We need a survey drone for mapping contractors who work farms, forests and quarries. They run their own small fleets and pay for every repair themselves. There's rarely a strip to land on, so it must take off and land vertically and cruise on a wing. One flight should cover 100 ha, which our customers fly as half an hour on the wing plus two minutes of hover. Top speed is 100 km/h, for headwinds. It carries a multispectral and thermal camera that counts as 0.45 kg with its mounts: 76 x 58 x 42 mm, lens 40 mm across and 11 long, four M3 threads on 52 x 38 mm, 60 degree view straight down.

Keep it under 7.5 kg ready to fly and 2.2 m in span. With the wings off, the rest has to lie on a car's load floor of 1.4 x 0.9 m. Customers have 22.2 V chargers, and hover should take no more than 1,150 W. It must survive a 4 g pull-up, hold its heading while hovering in an 8 m/s wind, and touch down 5 degrees tail-low without damage. Expect dust, dew, hot sun and 0 to 40 °C, but no flying in rain. Batteries get swapped without tools. A broken wing or motor should be changed beside the truck in 15 minutes with hand tools.

We'll build 300 a year, and it's a mid-priced machine, so spend where it saves repairs. Our shop does milling, turning, welding, laser cutting, tube and sheet bending, composite lay-up, plastic and foam moulding, vacuum forming and powder printing. There's no steam plant. Outside we can get castings, extrusions, anodising, circuit boards, carbon stock and the usual drone components.

# The design

**1. Weight and load cases**

My weight budget is 5.6 kg with camera and battery. That assumes bead foam, which needs steam to mould. In the polyurethane foam that we can mould, the pieces come to about 6.55 kg, and leads add about 0.24 kg. I size for 6.8 kg, or 67 N; the first aircraft must be weighed.

- Hover: 25 N from each lift rotor at full power.
- Pull-up at 4 g: 91 N on each wing, centred 548 mm from the centre line. The body lifts the rest.
- Outer wing: 56 N of that, on its beam.

**2. Separate rotors for lift and cruise**

Tilting motors would save the pusher with its controller and propeller, about 0.26 kg. They would add pivots and tilt drives that must work on every landing, and that the owner must repair. I take four fixed lift rotors and one pusher. The lift set is dead weight in cruise.

**3. A flying wing**

The rear rotors occupy the ends of the booms, so a tailplane would have to reach out behind their discs. A swept wing with two elevons needs only two servos. Fixed fins on the booms and winglets give direction. The price is a narrow balance range: the battery goes in the nose, for an estimated static margin of 7%.

**4. Where the rotors stand**

- A boom runs fore and aft in each wing joint, 195 mm from the centre line. Straight booms would put the rear discs through the pusher's: 195 − 190 − 165 mm is negative. So each end turns 38 degrees outward, and a 260 mm arm puts the motors about 970 by 710 mm apart.
- Each motor leans 10 degrees about its arm. In hover its sideways pull is 16.9 N × sin 10° = 2.9 N, at a lever of 0.6 m: 1.8 N m of yaw. Propeller torque alone gives about 0.39 N m. The lean costs 1.5% of the lift.
- Booms and arms are 20 x 18 mm carbon tube. The rear boom sees 25 N × 0.42 m = 10.5 N m, or 41 MPa in the plain tube and about 50 MPa across its pin holes. Stiffness is the weaker side: I estimate that a motor rises 8 to 9 mm at full thrust. Most of that is the boom's twist, which grows with the square of the arm's length, and it must be tested for vibration.
- Glue carries the tube joints, and the motor mounts are clamped. Cross pins and a locating screw in each mount set the angles.

**5. A pusher that folds clear of the ground**

The pusher's axis is 66 mm up and its radius is 165 mm, so an open blade would reach 99 mm below the feet. Legs that tall add weight and drag, and break. I use a stock folding propeller with a spring on each blade, which folds it aft with or without power. Wound up 50 degrees, a spring gives about 15 N mm against a blade's weight of 11 g × 48 mm, 5 N mm. The pusher must stay off below 5 m.

**6. A beam that follows the sweep**

A straight spar would leave the leading edge about 620 mm out. So a 16 x 14 mm spar crosses the body and slides into a sleeve in each wing. There a bent aluminium knee turns the beam 26 degrees aft into a 12 x 10 mm carbon tube, which ends 870 mm out.

With no help from the foam, the spar carries at most 91 N × 0.548 m = 50 N m, at the centre line. Over 157 mm³ that is 317 MPa, which the tube supplier must confirm with a factor of two. The foam channel opens upward under a bonded 0.5 mm carbon panel, so lift presses foam onto the tubes.

**7. Motors and servos against their loads**

- **Lift rotors:** direct drive, 380 rpm/V, with 15-inch propellers, since 13-inch ones would take too much power in hover. At full thrust a 13-inch one needs 0.5 N m, so these need 0.5 × 15/13 = 0.58 N m, against 0.6 peak. Hover takes 16.9/25 of that, 0.39 N m, against 0.43 rated. Both pass by under a tenth on a scaled figure, so torque and motor heat must be measured at 40 °C. Two 5 x 11 x 5 bearings guide the shaft, and a clip carries the pull.
- **Pusher:** 203 mm pitch × 155 turns a second = 31.5 m/s, or 113 km/h before slip. Full throttle takes 0.73 N m against 0.55 rated and 0.8 peak, so it is for bursts; how long it holds 100 km/h against a headwind has to be worked out. A blade pulls about 720 N on its 3 mm bolt, 51 MPa in double shear.
- **Elevons:** the full dynamic pressure at 100 km/h, 473 Pa, over 0.022 m² at a 26 mm lever is 0.27 N m. The servo's rated 0.4 N m becomes 0.51 at the hinge through a 16 mm arm and 20.5 mm horn. That is at neutral, the worst place.

**8. Bay, supply and leads**

- The camera hangs on rubber mounts behind an open port flared to 60 degrees, since glass would blind the thermal band.
- A 10 Ah six-cell pack feeds a power board. All five motors at their peak draw 137 A, within the plug's 150 A peak.
- Lift leads leave through rubber grommets and run under the booms to controllers under the arms. They have a plug at each end. Servo leads lie in grooves under the wings and plug in at the roots.
- An arming button blocks the motor signals. The battery plug isolates everything.

**9. Making 300 a year**

- Body, hatch, wings, elevons, fins and winglets: polyurethane foam, 150 kg/m³, injected into moulds. Faces have draft, and holes that would need long cores are drilled.
- Ribs, trays and wing fixing plates: laser-cut plywood. Root caps and fairings: laser-cut ABS, coloured through.
- Elbows and knees: aluminium tube, bent over a mandrel as T4, aged to T6, reamed in a jig and anodised.
- Boom joiners, posts, collars and motor mounts: turned or milled aluminium.
- Pusher firewall: laser-cut aluminium. Grommets: laser-cut rubber. Pushrods and blade springs: bent stainless spring wire. Power board: made outside.
- Fin shoes, horns and the pusher's cup and plate: printed nylon, as moulds would not pay at this volume.
- Bought: carbon tube and sheet, motors, propellers, controllers, servos, hinges, battery and electronics.

**10. Assembly**

1. Fit trays, power board, radios and lift leads in the open lower shell. Glue in spar, cross tube and pusher cup, then close it with the upper shell.
2. Fit the pusher unit, camera and avionics deck.
3. Glue on the body ribs. Bond each boom and its arms in place, so that the airframe is their jig.
4. Build each wing on the bench and slide it onto the spar.
5. Fit and strap the battery, balance, and test without propellers. Propellers and hatch go on last.

**11. Service beside the truck**

- Battery: magnetic hatch, one plug, two straps.
- Wing: two M4 screws and one servo plug.
- Lift motor: propeller nut, four screws, one plug and one cable tie.
- Pusher motor, together with its controller and propeller: four screws, one plug and its signal lead.
- Boom: with the wing off, one M4 screw and its leads free it whole.

**12. Check against the brief**

- Mass under 7.5 kg: to be weighed. I estimate 6.8 kg. My own 5.6 kg budget is missed.
- Span under 2.2 m: met, 1.98 m.
- Load floor of 1.4 x 0.9 m: met, about 1.34 x 0.79 m with the propellers turned fore and aft.
- Camera: met, 76 mm long between posts 88 mm apart, on holes at 52 x 38 mm. View: met at rest. The port's flare starts 44 mm wide, for the 40 mm lens and 2 mm of sway to each side; at 42 mm it would cut 1 mm off the view's edge. Full sway leaves nothing for tolerance or tilt, so the flare must start wider.
- Vertical take-off: to be tested. Full power lifts 98 N against 67 N of weight.
- Hover within 1,150 W: to be tested. With 13-inch propellers a 6.7 kg aircraft would take about 55 A × 22.2 V = 1,220 W with leads. The 15-inch ones, with their motors and longer arms, bring it to 6.8 kg and about 1,220 × 13/15 × (6.8/6.7)^1.5 = 1,080 W. That leaves only 6% in hand, so hover power must be measured.
- Half an hour on the wing, for 100 ha: to be tested. 80% of 222 Wh, less 36 Wh of hover, at about 260 W gives 33 minutes. I allow some 15 W of that for the drag and weight that the 15-inch rotors and their arms add.
- 100 km/h, 4 g and heading in wind: to be tested.
- 5 degrees tail-low: to be tested. A folded blade at rest touches only at 9.4 degrees, but a hard landing swings it down off its stop. If it then reaches the ground, the blade springs must be stiffer.
- Battery for 22.2 V chargers, changed without tools: met, 6 × 3.7 V = 22.2 V, and hatch, straps and plug open by hand. Repairs in 15 minutes: to be timed.
- Dust, dew, sun and 0 to 40 °C: to be tested. The wing pockets drain, but the camera port and the cooling vents are open to dust. A lens seal, vent screens and varnish on the board are needed, and aren't in the model yet.
- Mid price: not costed.

Weak spots that stay open:

- The pusher's blades pass the rear lift discs by only about 27 mm as they open and fold, and the lift discs pass the airframe by a little over 20 mm. How far flexing booms and blades narrow these gaps must be worked out.
- A landing rolled more than 4 degrees touches a wing tip. Customers must still be asked how steep their ground is; more needs taller feet.
- Losing a lift motor in hover means a crash. Whether you want more lift rotors to prevent it is still to be answered. While the lift rotors run, the flight controller must be set to stop all five motors once the aircraft leans more than 50 degrees, so that it drops inside a circle kept clear of people. The circle's radius is still missing: it has to be worked out from height, wind and how far the wing can glide.

Please don't release the aircraft before the lift rotors and the rotor stop are tested, and owners are told the radius of the clear circle.

design.py (build123d, millimetres) builds the pieces and their assembly, and ends with product, the parts list, where each made piece names the folder of its shop programs. Its other words: bodies: what moves as one, the first standing still; joins: how the copies of a body hold; joints: a tree, each at 0 in the pose drawn; stops: copies that meet at the end of a range; loops: pins that close a linkage; springs: their two ends; cables: drawn only; order: each copy with the way it comes from, and how far; show: about six seconds of the product at work; yearly: how many are made in a year; spec: the ratings, loads, sizes and flows of such a product; drives: what moves each axis; tools: tool points with their payload; balances: it walks, flies, swims or balances. Part 1 of 3:

FILE: design.py
"""VTOL survey aircraft: a moulded foam flying wing with four lift rotors, a pusher and two elevons."""

import functools
import math
from bisect import bisect

from build123d import *


# Airframe sizes run from the nose (x), the centre line (y) and the chord plane (z). The left wing is toward -y.
CHORD_Z = 66
SIDES = (-1, 1)
CORNERS = [(end, side) for end in (-1, 1) for side in SIDES]  # front left, front right, rear left, rear right
DRAFT = 1.5
EDGE = 1.6  # half of a foam trailing edge
BODY_EDGE = 3.5  # the share of each shell in the body's trailing edge
GLUE, GRIP = 0.1, 0.04  # room for adhesive; how tight a plug or push-on washer sits
FAR = 100  # how far a cutter runs out past the skin

# Centre body. Rows: y, nose, tail, height, depth, fall above, fall below, half thickness at the tail
BODY_ROWS = [(0, 0, 790, 73, 57, 1.1, 0.9, 35), (12, 1, 790, 73, 57, 1.1, 0.9, 33), (24, 4, 790, 72, 56, 1.1, 0.9, 25), (36, 8, 781, 70, 54, 1.1, 0.9, 12),
             (50, 16, 764, 67, 51, 1.1, 0.9, 4), (75, 44, 741, 60, 44, 1.2, 0.9, BODY_EDGE), (100, 108, 723, 45, 35, 1.25, 0.9, BODY_EDGE),
             (125, 176, 711, 31, 28, 1.3, 0.9, BODY_EDGE), (152, 218, 706, 25, 25, 1.3, 0.9, BODY_EDGE), (180, 246, 705, 24, 25, 1.3, 0.9, BODY_EDGE)]
BODY_HALF, TAIL_X = 180, 780
SHELL, SHELL_NOSE, ROOM_END, TAIL_CELL = 6, 12, 590, (642, 52, 122)  # hollow shells, which run on beside the tail: to x, from y, to y
BAY_HALF, BAY_WALL, BAY_WALL_X = 52, 7, (215, 503)
HATCH_X, HATCH_HALF, HATCH_ROUND, HATCH_GAP, HATCH_SKIN = (172, 612), 60, (45, 12), 0.3, 7
OPENING_X, LEDGE_Z, LEDGE_FALL, LEDGE_DEPTH = (194, 594), 52, 4.5, 9
SCOOP = [(HATCH_X[1] - 4, 32), (675, 41)]  # thumb scoop behind the hatch: x, z of its floor
SCOOP_HALF, BUTTON_AT, BUTTON = 44, (344, -67, 58), (8, 14)  # the arming button, beside the hatch
FINGER_HALF, FINGER_Z, FINGER_LIP, FINGER_REACH = 20, (18, 36), 14, 32  # room for two fingertips under the hatch's rear edge
MAGNET_D, MAGNET_H, MAGNETS = 10, 3, [(x, s * y) for x, y in ((11, 22), (432, 36)) for s in SIDES]  # along the ledge
FLOOR_Z, FLOOR_RIBS, RIB_W = -34, (150, 233, 315, 400, 463), 10
TRAY_Z, TRAY_RIB, DUCT_HALF, DUCT_END, DUCT_TOP, NECK_HALF = -20, 514, 22, 612, 13, 17.5
SHELF_X, SHELF_HALF, SHELF_Z = 68, 10, -5  # carries the airspeed sensor, and ends in the battery's front stop
SHOULDER_X, SHOULDER_Y, SHOULDER_PAD, SHOULDER_PORT = 431, (124, 170), 20, (44, 14)  # a seat in each shoulder, and its port in the root
VENTS = [(58, -24, 20), (565, 0, 26)]  # cooling air in and out: x, y, diameter
FEET, FOOT_D, FOOT_H, FOOT_DRAFT = [(x, s * y) for x, y in ((108, 46), (630, 150)) for s in SIDES], 30, 8, 10
PEGS, PEG_D, PEG_H = [(650, s * 36) for s in SIDES], 8, 4  # locate the shells on each other
LEAD_X, LEAD_Z, TROUGH_Y, GROMMET_WALL = (330, 535), -13.5, (45, 105), 1.5  # where the leads leave the roots
LEAD_SLOT, SLOT_Z = (16, 7), -12.5  # passes a controller's plug

# Wings. Rows: distance along the span, nose, tail, height, depth, fall above, fall below
ROOT_Y, TIP_Y, TIP_RADIUS, TIP_TURN, TIP_ARC = 215, 921, 40, 75, 52
WING_ROWS = [(ROOT_Y, 250, 705, 24, 25, 1.3, 0.9), (285, 291, 706, 23, 22, 1.3, 0.9), (360, 336, 713, 21, 19, 1.3, 0.9), (450, 390, 731, 19, 16, 1.3, 0.9),
             (550, 449, 758, 17, 14, 1.3, 0.9), (735, 559, 809, 14, 11, 1.3, 0.9), (TIP_Y, 670, 861, 10, 8, 1.3, 0.9), (TIP_Y + TIP_ARC, 704, 875, 7, 7, 1.1, 1.1)]
PANEL, PANEL_T = [(362, 361), (532, 303), (783, 887), (681, 917)], 0.5
PANEL_LAND, POCKET_FLOOR, POCKET_RIBS, POCKET_RIB_W = 8, 4, (565, 680, 795), 8  # pockets under the panel
BREATHER_D, BREATHER_OFF, BREATHER_Y = 2, 24, (350, *(y + 14 for y in POCKET_RIBS))  # a hole in each pocket's floor vents and drains it
# A wing's beam is the spar's sleeve, a bent knee and a swept stiffener tube, at 30 % of the chord
KNEE_Y, KNEE_SWEEP, KNEE_R, KNEE_BORE, KNEE_END, STIFFENER_START = 449, 26, 48, 11, 48, 13  # the last two from the corner of the bend
STIFFENER_D, STIFFENER_BORE, STIFFENER_L, CHANNEL_Y, CHANNEL_WALL = 12, 10, 455, 330, 6
HINGE_AT, HINGE_SWEEP, ELEVON_END, HINGE_GAP, END_GAP, ELEVON_BEVEL = (686, 482), 16, 917, 1.3, 1.5, 10
HINGES, LEAF_W, LEAF_L, LEAF_T, KNUCKLE_D = (30, 225, 420), 16, 14, 1, 2.4
LINK_Y, ROD_L, SERVO_ARM, HORN_ARM, LINK_T, ROD_D, ROD_BEND, ROD_LEG, ROD_OFF = 101, 45, 16, 20.5, 2.5, 2, 4, 11, 5.5
SERVO_L, SERVO_T, SERVO_NOSE, SERVO_GAP, HORN_BASE, HORN_Z = 30, 10, 8, 3, (5, 27, 24, 2), -1.5
SERVO_Z, SERVO_SWING = SERVO_ARM - HORN_ARM, 26  # gives the elevon 20 degrees each way
GROOVE_SWEEP, GROOVE, GROOVE_TOP = 21, (372, 5), -4  # servo lead
SERVO_PLUG_AT, SERVO_PLUG_Z, PLUG_POCKET = 48, -12, (14, 52, 40)  # its plug stands free between two fingers: from, to and width
WINGLET_ROWS = [(0, 0, 171, 7, 7), (25, 24, 180, 6, 6), (50, 57, 191, 5, 5), (75, 105, 204, 4, 4), (90, 146, 213, 3, 3), (100, 195, 219, 1.5, 1.5)]
DOWELS, DOWEL_D, DOWEL_L, DOWEL_IN = (55, 100), 3, 36, 12

# Fins. Rows: height, nose, tail, half thickness to each side
FIN_ROWS = [(0, 0, 250, 6, 6), (30, 26, 278, 6, 6), (60, 57, 307, 5.5, 5.5), (90, 95, 336, 5, 5), (120, 145, 365, 4.5, 4.5), (145, 200, 388, 4, 4),
            (165, 258, 407, 3, 3), (178, 325, 420, 2, 2), (185, 395, 426, 1.5, 1.5)]
FIN_X, FIN_OFF, FIN_Z = 463, 4, 14
SHOE_X, SHOE_L, SHOE_Y, SHOE_Z, SHOE_TIES, TONGUE = 592, 158, (-7, 9), 4, (-35, 35), (110, 3, 24)  # tongue
FAIRING_X, FAIRING_Z, FAIRING_T, FAIRING_RAKE = 408, 11, 8, 41  # the orange block ahead of each fin

# Lift frame
BOOM_Y, ROTORS_X, BEND_HALF, SPLAY, ARM_REACH, MOTOR_LEAN = 195, 447, 279, 38, 260, 10
TUBE_D, TUBE_BORE, GROUND = 20, 18, 0.1  # carbon tubes are ground that much under size
SPAR_X, CROSS_X, SPAR_D, SPAR_BORE, SPAR_L, SLEEVE_D, SLEEVE_L = 490, 372, 16, 14, 790, 18, 230
PLY, THICK_PLY, CAP_T = 2, 3, 6
GAP = (BODY_HALF + THICK_PLY, ROOT_Y - CAP_T - PLY)  # the booms lie between these two ribs
JOINER_D, JOINER_L, JOINER_FLAT, SPIGOT_L, JOINER_HOLLOW, FIX_PITCH, FIX_DEPTH = 24, 44, 10.5, 30, (14, 26), 30, 13
POST_D, POST_SCREW_IN, DRIVER_HOLE, PIN_D, PIN_L, PIN_NOSE = 28, 20, 9, 8, 26, (1.6, 8)
PITCH_PLAY = 1.4  # the ribs' slots take up this much error between spar and cross tube
# Pins through the bonded joints and a screw in each motor mount clock the rotors' axes. The elbow's two outer heads show
KEY_D, KEY_HEAD, JOINER_KEY, ELBOW_KEYS, MOUNT_KEY = 3, (5.2, 1.8), 30, ((38,), (30, 38)), -50
KEY_HOLE = 3.1  # for a DIN 660 rivet; a drill of this size is run through each joint when it is dry-fitted
FIX_PLATE = (44, 92)
SLEEVE_SEAT = (SLEEVE_D + GLUE, CHANNEL_Y + 1 - ROOT_Y)
PIN_SEAT, DOWEL_SEAT, DOWEL_OUT = (PIN_D + PITCH_PLAY, PIN_L - CAP_T), DOWEL_D + GLUE, DOWEL_L - DOWEL_IN - PLY + 1  # drilled in the foam
CAP_WINDOWS = [(270, 358, 28), (386, 464, 34), (520, 620, 13)]  # from, to and height, behind the wing rib
ROOT_CELL = (386, 462, 322, 30)  # cored from the wing's root: from x, to x, to y, height
ELBOW_D, ELBOW_BORE, ELBOW_R, ELBOW_END, TUBE_START = 23, 19, 50, 52, 24  # the last two from the corner of a bend
TANGENT = ELBOW_R * math.tan(math.radians(SPLAY / 2))
ELBOW_LEG = ELBOW_END - TANGENT
COLLAR_D, COLLAR_L, COLLAR_BREAK = 23, 14, 0.3
CLAMP_X, CLAMP_R, CLAMP_DEPTH, CLAMP_END_D, CLAMP_SCREWS, SLIT, SLIT_ROOT = (-58, -26), 12.5, 29, 16, (-52, -33), 1.2, 6
EAR_Y, EAR_Z, EAR_SCREW_Y, EAR_LEDGE = 20.5, (-7, 5), 16.5, 13
CLAMP_CORNERS = [(-7, -CLAMP_R), (12, -CLAMP_R), (EAR_Y, EAR_Z[0]), (EAR_Y, EAR_Z[1])]
PLATE_D, PLATE_T, MOTOR_PCD, SHAFT_HOLE = 46, 4, 25, 10  # motor face: four M3 on a 25 mm circle
TIE_W, TIE_T, BOOM_TIES, ESC_TIE, CLAMP_TIE, LEAD_TIE = 2.5, 0.9, {-1: 30, 1: 19}, 44, -42.5, 305
ESC_X, ESC, ESC_PAD, PHASE_Y = 40, (60, 24, 9), (56, 96, 12), -3
BREAK = 0.5  # lead-in chamfers

# Motors and propellers
LIFT_MOTOR, PUSHER_MOTOR = (46, 33, 11), (50, 33, 5)  # diameter, height, propeller adapter
MOTOR_BASE, MOTOR_CAP, MOTOR_SHAFT, MOTOR_TUBE, BEARING = 5, 4, 5, 14, (11, 5)
CLIP, CLIP_PLAY, SHAFT_END, CAP_BOSS = (7, 3.2, 0.6), 0.05, 2, (6.5, 1)  # a DIN 6799 clip and the cap's boss hold a rotor on its inner rings
HUB_D, HUB_H, HUB_BORE, PROP_R, LIFT_R, LIFT_PITCH, PUSHER_PITCH = 20, 9, 6.1, 165, 190.5, 140, 203  # PROP_R is the pusher's
BLADE_ROWS = [(7, 11, 2.6), (22, 18, 2.2), (55, 29, 1.9), (90, 27, 1.5), (125, 20, 1), (152, 13, 0.6), (PROP_R, 6, 0.3)]  # radius, chord, camber
LIFT_ROWS = [BLADE_ROWS[0], *([v * LIFT_R / PROP_R for v in row] for row in BLADE_ROWS[1:])]  # the same blade, larger, on the same hub
BLADE_ANGLES, PUSHER_ANGLE = (33, -19, 16, 1), 18
CUP_D, CUP_BORE, CUP_L, CUP_FLANGE, CUP_TAB = 42, 38, 28, (65, 5), (54, 2)
POD_T, POD_SPIGOT, POD_PCD, INSERT, BEAM = 6, 2, 57, (4, 4), (10, 92)  # the pusher's plate, with a beam for its controller
FIREWALL_T, SPACER_D, LINER = 2, 4.5, 1
PHASE_R = 16  # the pusher's leads, from its axis
# The pusher's blades fold aft in a stock yoke: 42 mm between the bolts, 8 mm roots, 3 mm bolts
YOKE_R, YOKE_W, ROOT_W, ROOT_PLAY, BOLT_HOLE, FOLD = 21, 14, 8, 0.2, 3.1, 95
ROOT_L, ROOT_BLEND, ROOT_ROW = 13, (12, 6, 1, 30), (33, 7, 2)  # a blade's shank; length, width, thickness and twist of its run-out; its first section
COIL_WIRE, COIL_R, COIL_TURNS, COIL_PITCH, COIL_PRELOAD = 0.8, 3.7, 9.25, 0.9, 50  # a blade's spring, wound up so many degrees when folded
COIL_START, LEG_ANGLE, HOOK_BEND, HOOK_REACH, ARBOR = 0.8, 45, 1.6, 10, (6, 3.2, 10)  # start and reach run from the yoke's side

# Equipment in the bay
BATTERY_X, BATTERY, STRAPS, STRAP = 110, (165, 64, 59), (205, 256), (20, 1.5)  # this place balances the aircraft at 7 % static margin
BATTERY_STOP, BATTERY_PLAY, BATTERY_PORT_Z = (12, 50, 6), 0.5, 14
FUSE_Y, FUSE = -37, (44, 16, 12)  # on a ledge of the deck
FLOOR_X, FLOOR_HALF, FLOOR_STEPS, DECK_HALF, FLOOR_WINDOWS = (124, 481), 50, (186, 290), 29, (174, 246, 316)
CAMERA_X, CAMERA, LENS, DAMPER, DAMPER_GRID = 431, (76, 58, 42), (40, 11), 8, (52, 38)
DECK_L, DECK_GRID, DECK_POST = 100, (88, 44), 55
FIELD, LENS_PLAY, PORT_RIM = 60, 2, (32, -39)  # an open port, since glass would blind the thermal band: field of view, sway, half width and top of its rim
PILOT_X, PILOT, GEL = 434, (64, 44, 14), 3
BOARD_X, BOARD, BOARD_ROUND, BOARD_GRID, BOARD_POST = 558, (64, 100, 1.6), 4, (52, 30), 20
TRAY_X, TRAY_HALF, PUSHER_ESC_X, PUSHER_ESC = (508, 602), 20, 702, (60, 30, 11)
RADIO, RECEIVER_AT, RECEIVER, AERIAL = (28, 46, 10), (248, 43), (40, 9, 22), (40, 6, 1)
GPS, AIRSPEED_X, AIRSPEED, PITOT = (40, 40, 12), 82, (24, 16, 10), (4, 46)
# Connectors: width, height, length of the socket, length of the plug, pin pitch
AS150U, XT60, XT30, PH6, SERVO_PLUG = (31, 17, 30, 30, 15), (15.6, 8, 17, 14, 7.2), (10.2, 5.2, 14, 10, 5), (14, 4.8, 7.6, 3, 2), (8, 3, 16, 8, 2.54)
MR30, MR60, XT30_SIGNAL = (13.5, 5.3, 12, 9, 3.5), (21, 8, 14, 14, 6.5), (15, 5.2, 14, 10, 5)
PINS = {XT60: (15.4, 2.7), XT30: (14.1, 1.9), PH6: (6.25, 0.75)}  # how far behind the mouth, and their holes
# Their mouths on the board, all within the hatch's opening: x, y and the way they face
PUSHER_PORT = (10, 0, 0)
LIFT_PORTS = [(x, s * 35.5, s * 90) for x in (10, 24.5) for s in SIDES]
SIGNAL_PORTS = [(-32, y, 180) for y in (0, 30)]
MAIN_PADS, MAIN_HOLE = [(-9, -43.5), (-9, -32)], 4.6  # the 8 AWG leads are soldered through the board: return, plus
BATTERY_END, FRONT_STOP = BATTERY_X + BATTERY[0], BATTERY_X - BATTERY_PLAY
DECK_Z = FLOOR_Z + PLY + DECK_POST
LENS_Z = DECK_Z - DAMPER - CAMERA[2] - LENS[1]
PILOT_Z = DECK_Z + PLY + GEL
BOARD_Z = TRAY_Z + THICK_PLY + BOARD_POST

BELOW, ABOVE = (Align.CENTER, Align.CENTER, Align.MAX), (Align.CENTER, Align.CENTER, Align.MIN)
LEDGE = Pos(HATCH_X[0], 0, LEDGE_Z) * Rot(0, LEDGE_FALL, 0)
sin, cos, tan = (lambda a, f=f: f(math.radians(a)) for f in (math.sin, math.cos, math.tan))
FORK_DEPTH = HUB_H / 2 * tan(FOLD / 2)  # from a blade's bolt to its fork's floor
HEEL_STOP = math.degrees(math.asin(tan(FOLD / 2) * sin(45))) - 45  # how far a blade can cone forward
HOOK_Y = -(HUB_H + COIL_WIRE) / 2
HOOK_X = (COIL_R - HOOK_Y * sin(LEG_ANGLE)) / cos(LEG_ANGLE)


# ---------------------------------------------------------------- sections and cutters
def between(rows, s):
    """The row at s, on a smooth curve through the given rows that never overshoots them."""
    rates = [[(v - u) / (b[0] - a[0]) for u, v in zip(a, b)] for a, b in zip(rows, rows[1:])]
    slopes = [rates[0], *([2 * p * q / (p + q) if p * q > 0 else 0 for p, q in zip(a, b)] for a, b in zip(rates, rates[1:])), rates[-1]]
    k = min(max(bisect([r[0] for r in rows], s) - 1, 0), len(rows) - 2)
    h = rows[k + 1][0] - rows[k][0]
    t = (s - rows[k][0]) / h
    return [(1 + 2 * t) * (1 - t) ** 2 * a + t * (1 - t) ** 2 * h * p + t * t * (3 - 2 * t) * b + t * t * (t - 1) * h * q
            for a, b, p, q in zip(rows[k], rows[k + 1], slopes[k], slopes[k + 1])][1:]


def height(t, depth, fall, edge=EDGE):
    """One side of an aerofoil at the fraction t of its chord; a thick edge swells into the tail cone."""
    crest = 1 / (1 + 2 * fall)
    return depth * math.sqrt(t / crest) * ((1 - t) / (1 - crest)) ** fall + min(edge, EDGE) * math.sqrt(t) + max(edge - EDGE, 0) * t ** 4


def foil(plane, nose, tail, up, down, fall_up=1.1, fall_down=1.1, edge=EDGE, wall=0):
    """An aerofoil section on a plane; with a wall, the room inside it."""
    steps = [(k / 12) ** 2 * (0.88 if wall else 1) for k in range(13)]
    less = lambda h: h - wall * math.tanh(h / (1.5 * wall)) if wall else h
    line = [(t, less(height(t, up, fall_up, edge))) for t in steps[::-1]] + [(t, -less(height(t, down, fall_down, edge))) for t in steps[1:]]
    points = [plane.from_local_coords((nose + (tail - nose) * t, h)) for t, h in line]
    return Face(Wire([Edge.make_spline(points, parameters=list(range(len(points)))), Edge.make_line(points[-1], points[0])]))


def station(s):
    """The plane of the section at s along the span, which turns up at the tip."""
    turn = max(s - TIP_Y, 0) / TIP_ARC * TIP_TURN
    return Plane((0, min(s, TIP_Y) + TIP_RADIUS * sin(turn), TIP_RADIUS * (1 - cos(turn))), (1, 0, 0), (0, -cos(turn), -sin(turn)))


def wing_top(x, y):
    nose, tail, up, _, fall, _ = between(WING_ROWS, y)
    return height((x - nose) / (tail - nose), up, fall)


def oblong(x0, x1, y0, y1, front=2, rear=None):
    """A rectangle with round corners, at its low and its high x."""
    with BuildSketch() as outline:
        with Locations(((x0 + x1) / 2, (y0 + y1) / 2)):
            Rectangle(x1 - x0, y1 - y0)
        fillet(outline.vertices().group_by(Axis.X)[0], front)
        fillet(outline.vertices().group_by(Axis.X)[-1], rear or front)
    return outline.face()


def disc(x, y, d):
    return Face(Wire.make_circle(d / 2, Plane((x, y, 0))))


def drafted(outline, z0, z1, angle=DRAFT):
    """The outline at z0, widening by the draft toward z1."""
    toward = (0, 0, math.copysign(1, z1 - z0))
    with BuildPart() as block:
        extrude(Pos(0, 0, z0) * outline, amount=abs(z1 - z0), dir=toward)
        draft(block.faces().sort_by(Axis.Z)[1:-1], Plane((0, 0, z0), z_dir=toward), -angle)
    return block.part


def rod(d, start, way, length):
    return Solid.make_cylinder(d / 2, length, Plane(start, z_dir=way))


def hull(radius, corners):
    """A band drawn tight round a circle and some corners, which are listed anticlockwise."""
    first, last = (math.degrees(math.atan2(p[1], p[0]) + way * math.acos(radius / math.hypot(*p))) for p, way in ((corners[0], -1), (corners[-1], 1)))
    with BuildSketch() as outline:
        with BuildLine():
            arc = CenterArc((0, 0), radius, last, (first - last) % 360)
            Polyline(arc @ 1, *corners, arc @ 0)
        make_face()
    return outline.face()


def grid(pitch, x=0):
    return [(x + a * pitch[0] / 2, b * pitch[1] / 2) for a, b in CORNERS]


def hinge_line(side):
    """On an elevon's hinge: x points aft and y along the hinge, from its inner end."""
    return Pos(HINGE_AT[0], side * HINGE_AT[1]) * Rot(0, 0, -side * HINGE_SWEEP)


def swept(at, sweep, side=1):
    """With x pointing outward along a swept line under a wing."""
    return Pos(at[0], side * at[1]) * Rot(0, 0, side * (90 - sweep))


GROOVE_LINE = swept((LEAD_X[1], ROOT_Y), GROOVE_SWEEP)


def bent_line(end, radius, angle):
    """A centre line that comes along x to a corner at the origin, and turns there by the angle."""
    tangent = radius * tan(abs(angle) / 2)
    with BuildLine() as path:
        leg = Line((-end, 0), (-tangent, 0))
        bend = JernArc(leg @ 1, leg % 1, radius, angle)
        PolarLine(bend @ 1, end - tangent, angle)
    return path.wire()


def winglet_seat(side):
    tip = station(TIP_Y + TIP_ARC).origin
    return Pos(WING_ROWS[-1][1], side * tip.Y, tip.Z) * Rot(-side * (90 - TIP_TURN), 0, 0)


# ---------------------------------------------------------------- foam airframe
@functools.cache
def body_skin(wall=0):
    """The centre body, or the room inside it."""
    rows = [(-r[0], *r[1:]) for r in BODY_ROWS[:0:-1]] + BODY_ROWS
    sections = []
    for y in range(-BODY_HALF, BODY_HALF + 1, 12 if wall else 9):
        nose, *rest = between(rows, y + wall * math.tanh(y / 40) * (1 - (y / BODY_HALF) ** 4))
        sections.append(foil(station(y), nose + SHELL_NOSE, *rest[:-1], wall=wall) if wall else foil(station(y), nose, *rest))
    with BuildPart() as skin:
        loft(sections)
        split(bisect_by=Plane.YZ.offset(TAIL_X), keep=Keep.BOTTOM)
    return skin.part


def hatch_outline(grow=0):
    return oblong(HATCH_X[0] - grow, HATCH_X[1] + grow, -HATCH_HALF - grow, HATCH_HALF + grow, *(r + grow for r in HATCH_ROUND))


def opening_outline(grow=0):
    return oblong(OPENING_X[0] - grow, OPENING_X[1] + grow, -BAY_HALF - grow, BAY_HALF + grow, 25 + grow, 6 + grow)


def above_ledge(solid, drop=0, keep=Keep.TOP):
    with BuildPart() as part:
        add(solid)
        split(bisect_by=Plane(LEDGE).offset(-drop), keep=keep)
    return part.part


def magnet_seats(way):
    return [LEDGE * drafted(disc(x, y, MAGNET_D + GLUE), way * MAGNET_H, -way, LEDGE_FALL + DRAFT) for x, y in MAGNETS]


def shell_room(way):
    """The hollow of the upper (1) or lower (-1) shell, with the two bay walls standing in it."""
    with BuildPart() as room:
        add(drafted(oblong(-FAR, ROOM_END, SHELL - BODY_HALF + 2, BODY_HALF - SHELL - 2, 5), way * FAR, -way * 2))
        add([drafted(oblong(ROOM_END - 20, TAIL_CELL[0], *sorted(s * y for y in TAIL_CELL[1:]), 5), way * FAR, -way * 2) for s in SIDES])
        add(body_skin(SHELL), mode=Mode.INTERSECT)
        for s in SIDES:
            add(drafted(oblong(*BAY_WALL_X, *sorted((s * (BAY_HALF + 1), s * (BAY_HALF + BAY_WALL)))), -way * 3, way * FAR, 1), mode=Mode.SUBTRACT)
    return room.part


def shell_seats():
    """What lies in the joint between the shells: spar, cross tube, pusher cup and pitot."""
    return [*(rod(SPAR_D + GLUE, (x, -BODY_HALF - FAR, 0), (0, 1, 0), 2 * (BODY_HALF + FAR)) for x in (SPAR_X, CROSS_X)),
            rod(CUP_D + GLUE, (TAIL_X - CUP_L - 1, 0, 0), (1, 0, 0), FAR), rod(PITOT[0] + GLUE, (-FAR, 0, 0), (1, 0, 0), FAR + PITOT[1] - 1)]


def shoulder_ports(z):
    """Behind each boom, a way to the seat in the shoulder."""
    half = SHOULDER_PORT[0] / 2
    return [drafted(oblong(SHOULDER_X - half, SHOULDER_X + half, *sorted((s * (SHOULDER_Y[1] - 4), s * (BODY_HALF + 5)))), z, -math.copysign(2, z)) for s in SIDES]


def top_openings():
    """The bay's mouth, the arming button's hole, the shoulders' ports, and the notches for their leads over the cross tube."""
    notches = [drafted(oblong(CROSS_X, CROSS_X + 10, *sorted((s * (BAY_HALF - 4), s * (BAY_HALF + BAY_WALL + 5)))), SPAR_D - 2, -2) for s in SIDES]
    return [drafted(opening_outline(), LEDGE_Z + 4, -2, 0.5), drafted(disc(*BUTTON_AT[:2], BUTTON[0] + GLUE), BUTTON_AT[2] + 6, -2, 0.5),
            *shoulder_ports(SHELF_Z + SHOULDER_PORT[1]), *notches]


def belly_openings():
    """The slot for the cup's tabs, the troughs for the leads, the shoulders' ports, and the holes for cooling air, the booms' screws and the lens."""
    tabs = drafted(oblong(TAIL_X - CUP_L - 1, TAIL_X + 5, -CUP_TAB[0] / 2 - GLUE, CUP_TAB[0] / 2 + GLUE, 0.5), -CUP_TAB[1], 2)
    troughs = [drafted(oblong(x - LEAD_SLOT[0] / 2, x + LEAD_SLOT[0] / 2, *sorted((s * y, s * (BODY_HALF + 5))), 3), SLOT_Z - LEAD_SLOT[1] / 2, 2)
               for x, y in zip(LEAD_X, TROUGH_Y) for s in SIDES]
    holes = (*VENTS, *((CROSS_X, s * (GAP[0] - POST_SCREW_IN), DRIVER_HOLE) for s in SIDES), (CAMERA_X, 0, LENS[0] + 2 * LENS_PLAY))
    return [tabs, *troughs, *shoulder_ports(SHELF_Z), *(rod(d, (x, y, -CHORD_Z), (0, 0, 1), CHORD_Z + 2) for x, y, d in holes)]


def tail_duct(z):
    """Carries the pusher's controller, its leads and the cooling air."""
    way = -math.copysign(2, z)
    return [drafted(oblong(ROOM_END - 12, DUCT_END, -DUCT_HALF, DUCT_HALF, 4), z, way), drafted(oblong(DUCT_END - 8, TAIL_X - CUP_L + 4, -NECK_HALF, NECK_HALF), z * 0.925, way)]


def make_upper_shell():
    with BuildPart() as room:
        add(shell_room(1))
        add(above_ledge(drafted(hatch_outline(SHELL), -2, FAR), LEDGE_DEPTH), mode=Mode.SUBTRACT)
    with BuildPart() as scoop:
        with BuildSketch(Plane.XZ):
            Polygon(*SCOOP, (SCOOP[1][0], FAR), (SCOOP[0][0], FAR), align=None)
        extrude(amount=SCOOP_HALF, both=True)
    with BuildPart() as shell:
        add(body_skin())
        split(bisect_by=Plane.XY, keep=Keep.TOP)
        add(room.part, mode=Mode.SUBTRACT)
        add(above_ledge(drafted(hatch_outline(HATCH_GAP), DUCT_TOP, FAR, 0.5)), mode=Mode.SUBTRACT)
        add(top_openings(), mode=Mode.SUBTRACT)
        add(scoop.part, mode=Mode.SUBTRACT)
        add(drafted(oblong(HATCH_X[1] - 6, HATCH_X[1] + FINGER_REACH, -FINGER_HALF, FINGER_HALF, 2, 10), FINGER_Z[0], FAR, 10), mode=Mode.SUBTRACT)
        add([*shell_seats(), *tail_duct(DUCT_TOP), *magnet_seats(-1)], mode=Mode.SUBTRACT)
        add([drafted(disc(x, y, PEG_D + 2 * GLUE), PEG_H + 0.5, -1, 10) for x, y in PEGS], mode=Mode.SUBTRACT)
    return shell.part


def make_lower_shell():
    with BuildPart() as room:
        add(shell_room(-1))
        for x, z in (*((x, FLOOR_Z) for x in FLOOR_RIBS), (TRAY_RIB, TRAY_Z)):
            half = BAY_HALF + 3 if z == FLOOR_Z else TRAY_HALF + 4
            add(drafted(oblong(x - RIB_W / 2, x + RIB_W / 2, -half, half), z, -FAR), mode=Mode.SUBTRACT)
        add(drafted(oblong(SHELF_X, FRONT_STOP - 2, -SHELF_HALF, SHELF_HALF), SHELF_Z, -FAR), mode=Mode.SUBTRACT)
        add(drafted(oblong(FRONT_STOP - RIB_W - 1, FRONT_STOP - 1, -BAY_HALF - 3, BAY_HALF + 3), SHELF_Z, -FAR), mode=Mode.SUBTRACT)
        for s in SIDES:
            add(drafted(oblong(SHOULDER_X - SHOULDER_PAD / 2, SHOULDER_X + SHOULDER_PAD / 2, *sorted((s * SHOULDER_Y[0], s * BODY_HALF))), SHELF_Z, -FAR), mode=Mode.SUBTRACT)
        add(drafted(oblong(*FLOOR_RIBS[-2:], -PORT_RIM[0], PORT_RIM[0], 4), PORT_RIM[1], -FAR), mode=Mode.SUBTRACT)
    with BuildPart() as shell:
        add(body_skin())
        split(bisect_by=Plane.XY, keep=Keep.BOTTOM)
        add([drafted(disc(x, y, FOOT_D + 2), FOOT_H - CHORD_Z, -SHELL, FOOT_DRAFT) for x, y in FEET])
        add(room.part, mode=Mode.SUBTRACT)
        add([*shell_seats(), *tail_duct(TRAY_Z)], mode=Mode.SUBTRACT)
        add(belly_openings(), mode=Mode.SUBTRACT)
        add(drafted(disc(CAMERA_X, 0, LENS[0] + 2 * LENS_PLAY), LENS_Z, -CHORD_Z, FIELD / 2), mode=Mode.SUBTRACT)
        add([drafted(disc(x, y, PEG_D), PEG_H, -1, 10) for x, y in PEGS])
    return shell.part


def finger_notch():
    return drafted(oblong(HATCH_X[1] - FINGER_LIP, HATCH_X[1] + 8, -FINGER_HALF, FINGER_HALF, 4), FINGER_Z[1], 0)


def make_hatch():
    with BuildPart() as hollow:
        add(Pos(0, 0, -HATCH_SKIN) * body_skin())
        add(drafted(opening_outline(-2), FAR, 0, 1), mode=Mode.INTERSECT)
    with BuildPart() as hatch:
        add(body_skin())
        add(above_ledge(drafted(hatch_outline(-0.8), FAR, DUCT_TOP, 0.5)), mode=Mode.INTERSECT)
        add(hollow.part, mode=Mode.SUBTRACT)
        add([*magnet_seats(1), finger_notch()], mode=Mode.SUBTRACT)
    return hatch.part


@functools.cache
def wing_skin():
    stations = [*range(ROOT_Y, TIP_Y - 90, 40), *(TIP_Y - back for back in (71, 45, 26, 11)), *(TIP_Y + TIP_ARC * k / 5 for k in range(6))]
    with BuildPart() as skin:
        loft([foil(station(s), *between(WING_ROWS, s)) for s in stations])
    return skin.part


def elevon_block(behind, inset, bevel, lean):
    """What lies behind the hinge line, between the elevon's ends. Its faces lean away from the chord plane."""
    sections = []
    for z in (-15, 0, 15):
        y0, y1 = HINGE_AT[1] + inset + abs(z) * tan(lean), ELEVON_END - inset - abs(z) * tan(lean)
        x = lambda y: HINGE_AT[0] + (y - HINGE_AT[1]) * tan(HINGE_SWEEP) + (behind + abs(z) * tan(bevel)) / cos(HINGE_SWEEP)
        sections.append(Face(Wire.make_polygon([(x(y0), y0, z), (x(y0) + FAR, y0, z), (x(y1) + FAR, y1, z), (x(y1), y1, z)])))
    with BuildPart() as block:
        loft(sections, ruled=True)
    return block.part


def under_wing(place, x0, x1, y0, y1, top, corner=0.5):
    """A pocket in the underside."""
    return place * drafted(oblong(x0 - GLUE, x1 + GLUE, y0 - GLUE, y1 + GLUE, corner), top, -30)


def hinge_pockets():
    return [under_wing(hinge_line(1), -LEAF_L - 1, LEAF_L + 1, y - LEAF_W / 2 - 1, y + LEAF_W / 2 + 1, LEAF_T / 2, 2) for y in HINGES]


def wing_pockets():
    """Lighten the wing under its panel, and leave ribs and a band round the beam."""
    def band(side):
        off = side * (SLEEVE_D / 2 + CHANNEL_WALL)
        x, y = SPAR_X + off, KNEE_Y - off * tan(KNEE_SWEEP / 2)
        return [(x, ROOT_Y), (x, y), (x + (TIP_Y - y) * tan(KNEE_SWEEP), TIP_Y)]

    with BuildSketch() as plan:
        Polygon(*PANEL, align=None)
        offset(amount=-PANEL_LAND)
        Polygon(*band(1), *band(-1)[::-1], align=None, mode=Mode.SUBTRACT)
        with Locations([(SPAR_X, y) for y in POCKET_RIBS]):
            Rectangle(10 * FAR, POCKET_RIB_W, mode=Mode.SUBTRACT)
        fillet(plan.vertices(), 4)
    with BuildPart() as pockets:
        add([drafted(face, -20, 30, 1) for face in plan.faces()])
        add(Pos(0, 0, POCKET_FLOOR) * wing_skin(), mode=Mode.INTERSECT)
    return pockets.part


def breathers():
    """At the low, inner end of each pocket, ahead of the beam and behind it."""
    return [(SPAR_X + max(y - KNEE_Y, 0) * tan(KNEE_SWEEP) + s * BREATHER_OFF, y) for y in BREATHER_Y for s in SIDES]


def beam_channel():
    """Open to the panel, which closes it: lift presses the channel's floor against the tubes."""
    section = lambda x, d: Plane.YZ.offset(x) * hull((d + GLUE) / 2, [(-s * (d / 2 + 30 * tan(DRAFT)), 30) for s in SIDES])
    corner = (SPAR_X, KNEE_Y)
    with BuildPart() as knee:
        sweep(section(-KNEE_END - 1, SPAR_D), path=bent_line(KNEE_END + 1, KNEE_R, -KNEE_SWEEP))
    with BuildPart() as channel:
        extrude(swept(corner, 0) * section(CHANNEL_Y - KNEE_Y, SLEEVE_D), amount=GAP[1] + SLEEVE_L + 1 - CHANNEL_Y)
        add(swept(corner, 0) * knee.part)
        extrude(swept(corner, KNEE_SWEEP) * section(KNEE_END, STIFFENER_D), amount=STIFFENER_START + STIFFENER_L + 1 - KNEE_END)
    return channel.part


def root_channels():
    """For the fixing plate, the servo's lead, two fingers at its plug, and its socket."""
    x0, x1, width = PLUG_POCKET
    return [under_wing(Pos(SPAR_X, GAP[0] + 1), -FIX_PLATE[0] / 2, FIX_PLATE[0] / 2, 0, FIX_PLATE[1], -JOINER_FLAT, 2),
            under_wing(GROOVE_LINE, -8, x0 + 4, -LEAD_SLOT[0] / 2, LEAD_SLOT[0] / 2, SLOT_Z + LEAD_SLOT[1] / 2, 2),
            under_wing(GROOVE_LINE, x0, x1, -width / 2, width / 2, GROOVE_TOP + 1, 4),
            under_wing(GROOVE_LINE, SERVO_PLUG_AT, SERVO_PLUG_AT + SERVO_PLUG[2] + 2, -SERVO_PLUG[0] / 2, SERVO_PLUG[0] / 2, SERVO_PLUG_Z)]


def root_cell():
    """Lightens the thick of the root, between the pin and the fixing plate."""
    x0, x1, end, tall = ROOT_CELL
    return Pos(0, end) * Rot(90, 0, 0) * drafted(oblong(x0 + 3, x1 - 3, 3 - tall / 2, tall / 2 - 3, 8), 0, end - ROOT_Y + 2)


@functools.cache
def wing_moulding():
    servo_y = LINK_Y - SERVO_GAP
    with BuildPart() as wing:
        add(wing_skin())
        add(wing_pockets(), mode=Mode.SUBTRACT)
        add(elevon_block(-HINGE_GAP, -END_GAP, -DRAFT, -DRAFT), mode=Mode.SUBTRACT)
        add(hinge_pockets(), mode=Mode.SUBTRACT)
        add([*root_channels(), root_cell()], mode=Mode.SUBTRACT)
        add(beam_channel(), mode=Mode.SUBTRACT)
        add(under_wing(hinge_line(1), -ROD_L - SERVO_NOSE, SERVO_L - SERVO_NOSE - ROD_L, servo_y - SERVO_L, LINK_Y + 6, SERVO_Z + SERVO_T / 2), mode=Mode.SUBTRACT)
        add(under_wing(GROOVE_LINE, SERVO_PLUG_AT + SERVO_PLUG[2], GROOVE[0], -GROOVE[1] / 2, GROOVE[1] / 2, GROOVE_TOP, 1), mode=Mode.SUBTRACT)
    return wing.part


@functools.cache
def make_right_wing():
    with BuildPart() as wing:
        add(wing_moulding())
        with Locations(Plane((CROSS_X, ROOT_Y, 0), z_dir=(0, -1, 0))):
            Hole(PIN_SEAT[0] / 2, PIN_SEAT[1])
        with Locations(Plane((SPAR_X, ROOT_Y, 0), z_dir=(0, -1, 0))):
            Hole(SLEEVE_SEAT[0] / 2, SLEEVE_SEAT[1])
        with Locations([winglet_seat(1) * Pos(x, 0) for x in DOWELS]):
            Hole(DOWEL_SEAT / 2, DOWEL_IN)
        with Locations(breathers()):
            Hole(BREATHER_D / 2, FAR)
    return wing.part


@functools.cache
def make_right_elevon():
    with BuildPart() as elevon:
        add(wing_skin())
        add(elevon_block(HINGE_GAP, 0, ELEVON_BEVEL, DRAFT), mode=Mode.INTERSECT)
        add(hinge_pockets(), mode=Mode.SUBTRACT)
        add(under_wing(hinge_line(1), -2, HORN_BASE[1], LINK_Y - HORN_BASE[2] / 2, LINK_Y + HORN_BASE[2] / 2, HORN_Z), mode=Mode.SUBTRACT)
    return elevon.part


def panel_strip(share, low, high):
    """A section across the panel at a share of its length, from low to high over the wing's skin."""
    front, rear = (Vector(a) + (Vector(b) - Vector(a)) * share for a, b in ((PANEL[0], PANEL[3]), (PANEL[1], PANEL[2])))
    line = [front + (rear - front) * (k / 10) ** 1.4 for k in range(11)]
    under, over = (Edge.make_spline([p + (0, 0, wing_top(p.X, p.Y) + z) for p in line], parameters=list(range(11))) for z in (low, high))
    return Face(Wire([under, Edge.make_line(under @ 1, over @ 1), over, Edge.make_line(over @ 0, under @ 0)]))


@functools.cache
def make_right_panel():
    """Flat carbon sheet with four straight cuts, which takes the wing's curve as it is bonded on."""
    with BuildPart() as panel:
        loft([panel_strip(k / 8, 0, PANEL_T) for k in range(9)])
    return panel.part


def left(piece):
    with BuildPart() as mirrored:
        mirror(piece, about=Plane.XZ)
    return mirrored.part


def make_left_wing():
    return left(make_right_wing())


def make_left_elevon():
    return left(make_right_elevon())


def make_left_panel():
    return left(make_right_panel())


def upright(rows):
    """The sections of a fin or winglet, closer together toward its tip."""
    return [foil(Plane.XY.offset(z), *between(rows, z)) for z in (rows[-1][0] * sin(5 * k) / sin(80) for k in range(17))]


def tongue(play=0):
    with BuildPart() as blade:
        with BuildSketch(Plane.XY.offset(-1)):
            SlotOverall(TONGUE[0] + 2 * play, TONGUE[1] + 2 * play)
        extrude(amount=TONGUE[2] + 1 + 5 * play, taper=1)
    return blade.part


def make_fin():
    with BuildPart() as fin:
        loft(upright(FIN_ROWS))
        add(Pos(SHOE_X - FIN_X, 0) * tongue(GLUE), mode=Mode.SUBTRACT)
    return fin.part


def winglet_moulding():
    with BuildPart() as winglet:
        loft(upright(WINGLET_ROWS))
    return winglet.part


def make_winglet():
    with BuildPart() as winglet:
        add(winglet_moulding())
        with Locations([Plane((x, 0, 0), z_dir=(0, 0, -1)) for x in DOWELS]):
            Hole(DOWEL_SEAT / 2, DOWEL_OUT)
    return winglet.part


# ---------------------------------------------------------------- ribs and trays
def fairing_outline(play=0):
    """From ahead of the fin to its nose, above the boom."""
    x0, x1, z = FAIRING_X - play, FIN_X - 4 + play, FAIRING_Z - play
    return Face(Wire.make_polygon([(x0, z), (x1, z), (x1 + 20 * tan(FAIRING_RAKE), z + 20), (x0, z + 20)]))


def root_rib(row, thickness, across, windows=(), notches=()):
    """The spar locates it; the cross tube or the pin passes a slot that is so much across."""
    with BuildPart() as rib:
        with BuildSketch():
            add(foil(Plane.XY, *row[1:]))
            with Locations((CROSS_X, 0)):
                SlotOverall(across + PITCH_PLAY, across + 0.2, mode=Mode.SUBTRACT)
            for x0, x1, tall in windows:
                with Locations(((x0 + x1) / 2, 0)):
                    SlotOverall(x1 - x0, tall, mode=Mode.SUBTRACT)
            add(notches, mode=Mode.SUBTRACT)
        extrude(amount=thickness)
    return rib.part


def wing_root_cuts():
    """For the sleeve and the fixing plate, and a notch that the servo's lead is laid into from below."""
    with BuildSketch() as cuts:
        with Locations((SPAR_X, 0)):
            Circle((SLEEVE_D + 0.2) / 2)
        with Locations((SPAR_X, -JOINER_FLAT - THICK_PLY / 2)):
            Rectangle(FIX_PLATE[0] + 0.4, THICK_PLY + 0.2)
        with Locations((SPAR_X, -SLEEVE_D / 2)):
            Rectangle(SLEEVE_D * 2 / 3, 2 * THICK_PLY)
        with Locations((LEAD_X[1], SLOT_Z + LEAD_SLOT[1] / 2)):
            RectangleRounded(LEAD_SLOT[0], 30, 4, align=(Align.CENTER, Align.MAX))
    return list(cuts.faces())


def make_body_rib():
    with BuildSketch() as cuts:
        with Locations((SPAR_X, 0)):
            Circle((SPAR_D + 0.2) / 2)
        with Locations([(x, SLOT_Z) for x in LEAD_X]):
            RectangleRounded(*(size + 2 * GROMMET_WALL for size in LEAD_SLOT), 1 + GROMMET_WALL)
        with Locations((SHOULDER_X, SHELF_Z)):
            RectangleRounded(*SHOULDER_PORT, 1, align=(Align.CENTER, Align.MIN))
    return root_rib(BODY_ROWS[-1], THICK_PLY, SPAR_D, notches=list(cuts.faces()))


def make_wing_rib():
    return root_rib(WING_ROWS[0], PLY, PIN_D, notches=[*wing_root_cuts(), fairing_outline(GLUE)])


def make_root_cap():
    return root_rib(WING_ROWS[0], CAP_T, PIN_D, CAP_WINDOWS, wing_root_cuts())


def make_fin_fairing():
    """Let into the wing rib; it carries the root cap's contour in to the fin's nose."""
    with BuildPart() as fairing:
        with BuildSketch():
            add(foil(Plane.XY, *WING_ROWS[0][1:]))
            add(fairing_outline(), mode=Mode.INTERSECT)
        extrude(amount=FAIRING_T)
    return fairing.part


def make_grommet():
    """Lines a rib's slot for the leads."""
    with BuildPart() as grommet:
        with BuildSketch():
            RectangleRounded(*(size + 2 * GROMMET_WALL for size in LEAD_SLOT), 1 + GROMMET_WALL)
            RectangleRounded(*LEAD_SLOT, 1, mode=Mode.SUBTRACT)
        extrude(amount=THICK_PLY)
    return grommet.part


def make_winglet_rib():
    with BuildPart() as rib:
        with BuildSketch():
            add(foil(Plane.XY, *WINGLET_ROWS[0][1:]))
            with Locations([(x, 0) for x in DOWELS]):
                Circle((DOWEL_D + 0.2) / 2, mode=Mode.SUBTRACT)
        extrude(amount=PLY)
    return rib.part


def make_fixing_plate():
    with BuildPart() as plate:
        with BuildSketch():
            add(oblong(0, FIX_PLATE[1], -FIX_PLATE[0] / 2, FIX_PLATE[0] / 2))
            with Locations([(BOOM_Y - GAP[0] - 1, s * FIX_PITCH / 2) for s in SIDES]):
                Circle(5 / 2, mode=Mode.SUBTRACT)
        extrude(amount=THICK_PLY)
    return plate.part


def make_bay_floor():
    with BuildPart() as floor:
        with BuildSketch():
            add(oblong(*FLOOR_STEPS, -FLOOR_HALF, FLOOR_HALF, 8))
            add(oblong(*FLOOR_X, -DECK_HALF, DECK_HALF, 4))
            with Locations([(x, s * (BATTERY[1] + STRAP[1]) / 2) for x in STRAPS for s in SIDES]):
                Rectangle(STRAP[0] + 0.4, 3, mode=Mode.SUBTRACT)
            with Locations([(x, 0) for x in FLOOR_WINDOWS]):
                RectangleRounded(44, 34, 10, mode=Mode.SUBTRACT)
            with Locations((CAMERA_X, 0)):
                Circle(LENS[0] / 2 + LENS_PLAY + 1, mode=Mode.SUBTRACT)
            with Locations(grid(DECK_GRID, CAMERA_X)):
                Circle(3.4 / 2, mode=Mode.SUBTRACT)
        extrude(amount=PLY)
    return floor.part


def make_battery_stop():
    """The pack drops in ahead of it, and the straps keep it down."""
    with BuildPart() as stop:
        with BuildSketch():
            RectangleRounded(*BATTERY_STOP[:2], 2)
        extrude(amount=BATTERY_STOP[2])
    return stop.part

def make_avionics_deck():
    with BuildPart() as deck:
        with BuildSketch():
            RectangleRounded(DECK_L, 2 * DECK_HALF, 4)
            add(oblong(-FUSE[0] / 2, FUSE[0] / 2, FUSE_Y - FUSE[1] / 2, 0))
            with Locations(grid(DECK_GRID) + grid(DAMPER_GRID)):
                Circle(3.4 / 2, mode=Mode.SUBTRACT)
        extrude(amount=PLY)
    return deck.part


def make_rear_tray():
    with BuildPart() as tray:
        with BuildSketch():
            add(oblong(*TRAY_X, -TRAY_HALF, TRAY_HALF, 4))
            with Locations(grid(BOARD_GRID, BOARD_X)):
                Circle(3.4 / 2, mode=Mode.SUBTRACT)
            with Locations((BOARD_X, 0)):
                Circle(VENTS[1][2] / 2, mode=Mode.SUBTRACT)
        extrude(amount=THICK_PLY)
    return tray.part


def make_power_board():
    with BuildPart() as board:
        with BuildSketch():
            RectangleRounded(*BOARD[:2], BOARD_ROUND)
            with Locations(grid(BOARD_GRID)):
                Circle(3.2 / 2, mode=Mode.SUBTRACT)
            for ports, connector in (([PUSHER_PORT], XT60), (LIFT_PORTS, XT30)):
                setback, hole = PINS[connector]
                with Locations([Pos(x, y) * Rot(0, 0, facing) * Pos(-setback, s * connector[4] / 2) for x, y, facing in ports for s in SIDES]):
                    Circle(hole / 2, mode=Mode.SUBTRACT)
            with Locations(MAIN_PADS):
                Circle(MAIN_HOLE / 2, mode=Mode.SUBTRACT)
        extrude(amount=BOARD[2])
    return board.part


# ---------------------------------------------------------------- lift frame
def turned(steps):
    """A half section of (diameter, from, to) steps along z, with a lead-in on each end."""
    with BuildSketch(Plane.XZ) as section:
        for d, z0, z1 in steps:
            with Locations((0, z0)):
                Rectangle(d / 2, z1 - z0, align=(Align.MIN, Align.MIN))
        ends = section.vertices().group_by(Axis.Y)
        chamfer([group.sort_by(Axis.X)[-1] for group in (ends[0], ends[-1])], BREAK)
    return section.sketch


def drilled(d, depth):
    """A hole down from z = 0 that ends in the drill's point."""
    with BuildPart() as hole:
        with BuildSketch(Plane.XZ):
            Polygon((0, 0), (0, -depth - d / 2 * tan(31)), (d / 2, -depth), (d / 2, 0), align=None)
        revolve(axis=Axis.Z)
    return hole.part


def make_boom_joiner():
    """Its spigots go into the two tubes of a boom; it slides on the spar, and the wing is screwed to its flat."""
    half, spigot = JOINER_L / 2, TUBE_BORE - GLUE
    with BuildPart() as joiner:
        revolve(turned([(spigot, -half - SPIGOT_L, -half), (JOINER_D, -half, half), (spigot, half, half + SPIGOT_L)]), Axis.Z)
        with Locations([Plane((0, 0, s * (half + SPIGOT_L)), z_dir=(0, 0, s)) for s in SIDES]):
            add(drilled(*JOINER_HOLLOW), mode=Mode.SUBTRACT)
        split(bisect_by=Plane.YZ.offset(JOINER_FLAT), keep=Keep.BOTTOM)
        with Locations(Plane.XZ):
            Hole(SPAR_D / 2)
        with Locations([Plane((JOINER_FLAT, 0, s * FIX_PITCH / 2), z_dir=(1, 0, 0)) for s in SIDES]):
            Hole(4 / 2, FIX_DEPTH)
        with Locations([Plane((0, 0, s * JOINER_KEY), z_dir=(1, 0, 0)) for s in SIDES]):
            Hole(KEY_HOLE / 2)
    return joiner.part


def make_boom_post():
    """Rings a boom. Its spigot is screwed into the cross tube, and its pin, whose nose finds the rib's slot, keeps the wing from turning on the spar."""
    barrel = GAP[1] - GAP[0]
    with BuildPart() as post:
        with BuildSketch(Plane.XZ):
            add(turned([(SPAR_BORE - GLUE, -SPIGOT_L, 0), (POST_D, 0, barrel), (PIN_D, barrel, barrel + PIN_L)]))
            with Locations((0, barrel + PIN_L)):
                Polygon((PIN_NOSE[0] / 2, 0), (PIN_D / 2, -PIN_NOSE[1]), (PIN_D / 2, 0), align=None, mode=Mode.SUBTRACT)
        revolve(axis=Axis.Z)
        with Locations(Plane((0, 0, -POST_SCREW_IN), z_dir=(0, 1, 0))):
            Hole(4 / 2)
        with Locations(Plane((0, 0, barrel / 2), z_dir=(1, 0, 0))):
            Hole(TUBE_D / 2)
    return post.part


def elbow_mouths():
    return [Plane((ELBOW_END * cos(angle), ELBOW_END * sin(angle), 0), z_dir=(cos(angle), sin(angle), 0)) for angle in (180, SPLAY)]


def elbow_keys():
    """Where the pins pass the boom's socket and the arm's."""
    return [(r * cos(angle), r * sin(angle)) for angle, places in zip((180, SPLAY), ELBOW_KEYS) for r in places]


def bent_tube(outside, bore, end, radius, angle):
    with BuildPart() as tube:
        with BuildSketch(Plane.YZ.offset(-end)):
            Circle(outside / 2)
            Circle(bore / 2, mode=Mode.SUBTRACT)
        sweep(path=bent_line(end, radius, angle))
    return tube.part


def make_elbow():
    """Its sockets are reamed after bending; the tubes stop on their shoulders."""
    with BuildPart() as elbow:
        add(bent_tube(ELBOW_D, ELBOW_BORE, ELBOW_END, ELBOW_R, SPLAY))
        with Locations(elbow_mouths()):
            CounterSinkHole(TUBE_D / 2, TUBE_D / 2 + BREAK, ELBOW_END - TUBE_START, 90)
        with Locations(elbow_keys()):
            Hole(KEY_HOLE / 2)
    return elbow.part


def knee_mouth():
    along = Vector(cos(KNEE_SWEEP), sin(KNEE_SWEEP))
    return Plane(along * KNEE_END, z_dir=along)


def make_spar_knee():
    """One leg is bonded into the spar's sleeve. The other is reamed after bending, and the stiffener is bonded into it up to the shoulder."""
    with BuildPart() as knee:
        add(bent_tube(SPAR_D, KNEE_BORE, KNEE_END, KNEE_R, KNEE_SWEEP))
        chamfer([end.outer_wire().edge() for end in knee.faces().filter_by(GeomType.PLANE)], BREAK)
        with Locations(knee_mouth()):
            CounterSinkHole(STIFFENER_D / 2, STIFFENER_D / 2 + BREAK, KNEE_END - STIFFENER_START, 90)
    return knee.part


def make_arm_collar():
    with BuildPart() as collar:
        Cylinder(COLLAR_D / 2, COLLAR_L, align=ABOVE)
        Hole(TUBE_D / 2)
        chamfer(collar.edges().filter_by(GeomType.CIRCLE), COLLAR_BREAK)
    return collar.part


def plate_outline():
    """The motor plate, which runs in to the clamp's end."""
    return hull(PLATE_D / 2, [(CLAMP_X[1], EAR_Y), (CLAMP_X[1], -CLAMP_R)])


def make_motor_mount():
    with BuildPart() as mount:
        extrude(Plane.YZ.offset(CLAMP_X[0]) * hull(CLAMP_R, CLAMP_CORNERS), amount=CLAMP_X[1] - CLAMP_X[0], dir=(1, 0, 0))
        with Locations((0, EAR_LEDGE, EAR_Z[1])):
            Box(2 * FAR, FAR, FAR, align=(Align.CENTER, Align.MIN, Align.MIN), mode=Mode.SUBTRACT)
        with Locations((0, SLIT_ROOT, 0)):
            Box(2 * FAR, FAR, SLIT, align=(Align.CENTER, Align.MIN, Align.CENTER), mode=Mode.SUBTRACT)
        with Locations(Plane((CLAMP_X[0], 0, 0), z_dir=(-1, 0, 0))):
            CounterSinkHole(TUBE_D / 2, TUBE_D / 2 + BREAK, CLAMP_DEPTH, 90)
            Hole(CLAMP_END_D / 2)
        with Locations([(x, EAR_SCREW_Y, EAR_Z[1]) for x in CLAMP_SCREWS]):
            Hole(3.4 / 2, EAR_Z[1])
            Hole(3 / 2, 2 * CLAMP_R)
        extrude(Pos(0, 0, -CLAMP_R) * plate_outline(), amount=PLATE_T, dir=(0, 0, 1))
        with Locations((0, 0, PLATE_T - CLAMP_R)):
            Hole(SHAFT_HOLE / 2, PLATE_T)
            with PolarLocations(MOTOR_PCD / 2, 4):
                Hole(3.4 / 2, PLATE_T)
        with Locations(Plane((MOUNT_KEY, 0, -CLAMP_R), z_dir=(0, 0, -1))):
            Hole(KEY_D / 2, CLAMP_R)
    return mount.part


def make_fin_shoe():
    """A saddle on the boom, with a tongue that is glued into the fin. The head of the joiner's pin sets it upright."""
    with BuildPart() as shoe:
        with Locations((0, sum(SHOE_Y) / 2, SHOE_Z)):
            Box(SHOE_L, SHOE_Y[1] - SHOE_Y[0], FIN_Z - SHOE_Z, align=ABOVE)
        add(Pos(0, FIN_OFF, FIN_Z) * tongue())
        Cylinder((TUBE_D + GLUE) / 2, SHOE_L, rotation=(0, 90, 0), mode=Mode.SUBTRACT)
        with Locations([(x, 0, FIN_Z - 1.5) for x in SHOE_TIES]):
            Box(TIE_W + 1.5, TUBE_D, 2, align=ABOVE, mode=Mode.SUBTRACT)
        with Locations([(s * (SHOE_X - SPAR_X - JOINER_KEY), 0) for s in SIDES]):
            Hole(KEY_HEAD[0] / 2 + GLUE)
    return shoe.part


def make_pusher_cup():
    """Glued in the tail, where two tabs key it. Its flange has four heat-set inserts."""
    with BuildPart() as cup:
        Cylinder(CUP_D / 2, CUP_L, align=BELOW)
        Box(CUP_TAB[1], CUP_TAB[0], CUP_L, align=(Align.MIN, Align.CENTER, Align.MAX))
        Cylinder(CUP_FLANGE[0] / 2, CUP_FLANGE[1], align=ABOVE)
        with Locations((0, 0, CUP_FLANGE[1])):
            CounterSinkHole(CUP_BORE / 2, CUP_BORE / 2 + BREAK, CUP_L + CUP_FLANGE[1], 90)
            with PolarLocations(POD_PCD / 2, 4, 45):
                Hole(INSERT[0] / 2, CUP_FLANGE[1])
    return cup.part


def pod_holes(motor_holes, rim_holes):
    """For the shaft and the screws."""
    with BuildSketch() as holes:
        Circle(SHAFT_HOLE / 2)
        for circle, d in ((MOTOR_PCD, motor_holes), (POD_PCD, rim_holes)):
            with PolarLocations(circle / 2, 4, 45):
                Circle(d / 2)
    return holes.sketch


def pod_windows(grow=0):
    """For the cooling air and the leads."""
    with BuildSketch() as windows:
        with PolarLocations(PHASE_R, 3, 90, 270):
            RectangleRounded(6 + 2 * grow, 10 + 2 * grow, 2 + grow)
        with Locations((PHASE_R - 3 - grow, 0)):
            RectangleRounded(CUP_FLANGE[0], 13 + 2 * grow, 1 + grow, align=(Align.MIN, Align.CENTER))
        Circle(CUP_FLANGE[0] / 2, mode=Mode.INTERSECT)
    return windows.sketch


def make_pusher_firewall():
    """Carries the motor and spreads its heat. Its screws clamp metal only: the motor's base in the middle, spacers on the inserts at the rim."""
    with BuildPart() as firewall:
        with BuildSketch():
            Circle(CUP_FLANGE[0] / 2)
            add(pod_holes(3.4, 3.4), mode=Mode.SUBTRACT)
            add(pod_windows(LINER + 0.25), mode=Mode.SUBTRACT)
        extrude(amount=FIREWALL_T)
    return firewall.part


def make_pusher_plate():
    """Centres the firewall on the cup, lines its windows, and carries the controller on its half-round beam: four screws free motor and controller from the tail."""
    with BuildPart() as plate:
        Cylinder(CUP_FLANGE[0] / 2, POD_T, align=ABOVE)
        Cylinder(CUP_BORE / 2 - 0.25, POD_SPIGOT, align=BELOW)
        extrude(Pos(0, 0, POD_T) * pod_windows(LINER), amount=FIREWALL_T - 0.2)
        for openings in (pod_windows(), pod_holes(6, SPACER_D + 2 * GLUE)):
            extrude(openings, amount=POD_T + FIREWALL_T, both=True, mode=Mode.SUBTRACT)
        with BuildSketch(Plane((-PUSHER_ESC[2] / 2, 0, -POD_SPIGOT))):
            Circle(BEAM[0] / 2)
            split(bisect_by=Plane.YZ, keep=Keep.BOTTOM)
        extrude(amount=-BEAM[1])
    return plate.part


def make_horn():
    x0, x1, width, thick = HORN_BASE
    with BuildPart() as horn:
        with BuildSketch(Plane.XZ):
            with Locations((0, -HORN_ARM)):
                add(hull(3.5, [(x1 - 2, HORN_ARM + HORN_Z - 1), (x0 + 1, HORN_ARM + HORN_Z - 1)]))
                Circle((ROD_D + 0.2) / 2, mode=Mode.SUBTRACT)
        extrude(amount=LINK_T / 2, both=True)
        extrude(Pos(0, 0, HORN_Z) * oblong(x0, x1, -width / 2, width / 2, 1), amount=thick, dir=(0, 0, -1))
    return horn.part


def make_pushrod():
    with BuildPart() as pushrod:
        with BuildLine() as path:
            FilletPolyline((-ROD_L, -ROD_LEG), (-ROD_L, 0), (0, 0), (0, -ROD_LEG), radius=ROD_BEND)
        with BuildSketch(Plane((-ROD_L, -ROD_LEG, 0), z_dir=(0, 1, 0))):
            Circle(ROD_D / 2)
        sweep(path=path.wire())
    return pushrod.part


# ---------------------------------------------------------------- bought parts
def make_tube(outside, bore, length):
    with BuildPart() as tube:
        Cylinder(outside / 2, length, align=ABOVE)
        if bore:
            Hole(bore / 2)
    return tube.part


def make_carbon_tube(outside, bore, length, pins=(), screws=()):
    """Bought cut, chamfered and drilled. pins: places of holes right through, along x; screws: place, angle from x and size of holes in one wall."""
    with BuildPart() as tube:
        Cylinder((outside - GROUND) / 2, length, align=ABOVE)
        chamfer(tube.edges().filter_by(GeomType.CIRCLE), 0.3)
        Hole(bore / 2)
        for z in pins:
            add(rod(KEY_HOLE, (-outside, 0, z), (1, 0, 0), 2 * outside), mode=Mode.SUBTRACT)
        for z, angle, d in screws:
            add(rod(d, (0, 0, z), (cos(angle), sin(angle), 0), outside), mode=Mode.SUBTRACT)
    return tube.part


def make_arm(hand):
    """The hole for the motor mount's screw is turned against the elbow's pins: that is the motor's lean."""
    return make_carbon_tube(TUBE_D, TUBE_BORE, ARM_L, [r - TUBE_START for r in ELBOW_KEYS[1]], [(ARM_REACH + MOUNT_KEY - TUBE_START, -hand * MOTOR_LEAN, KEY_D + GLUE)])
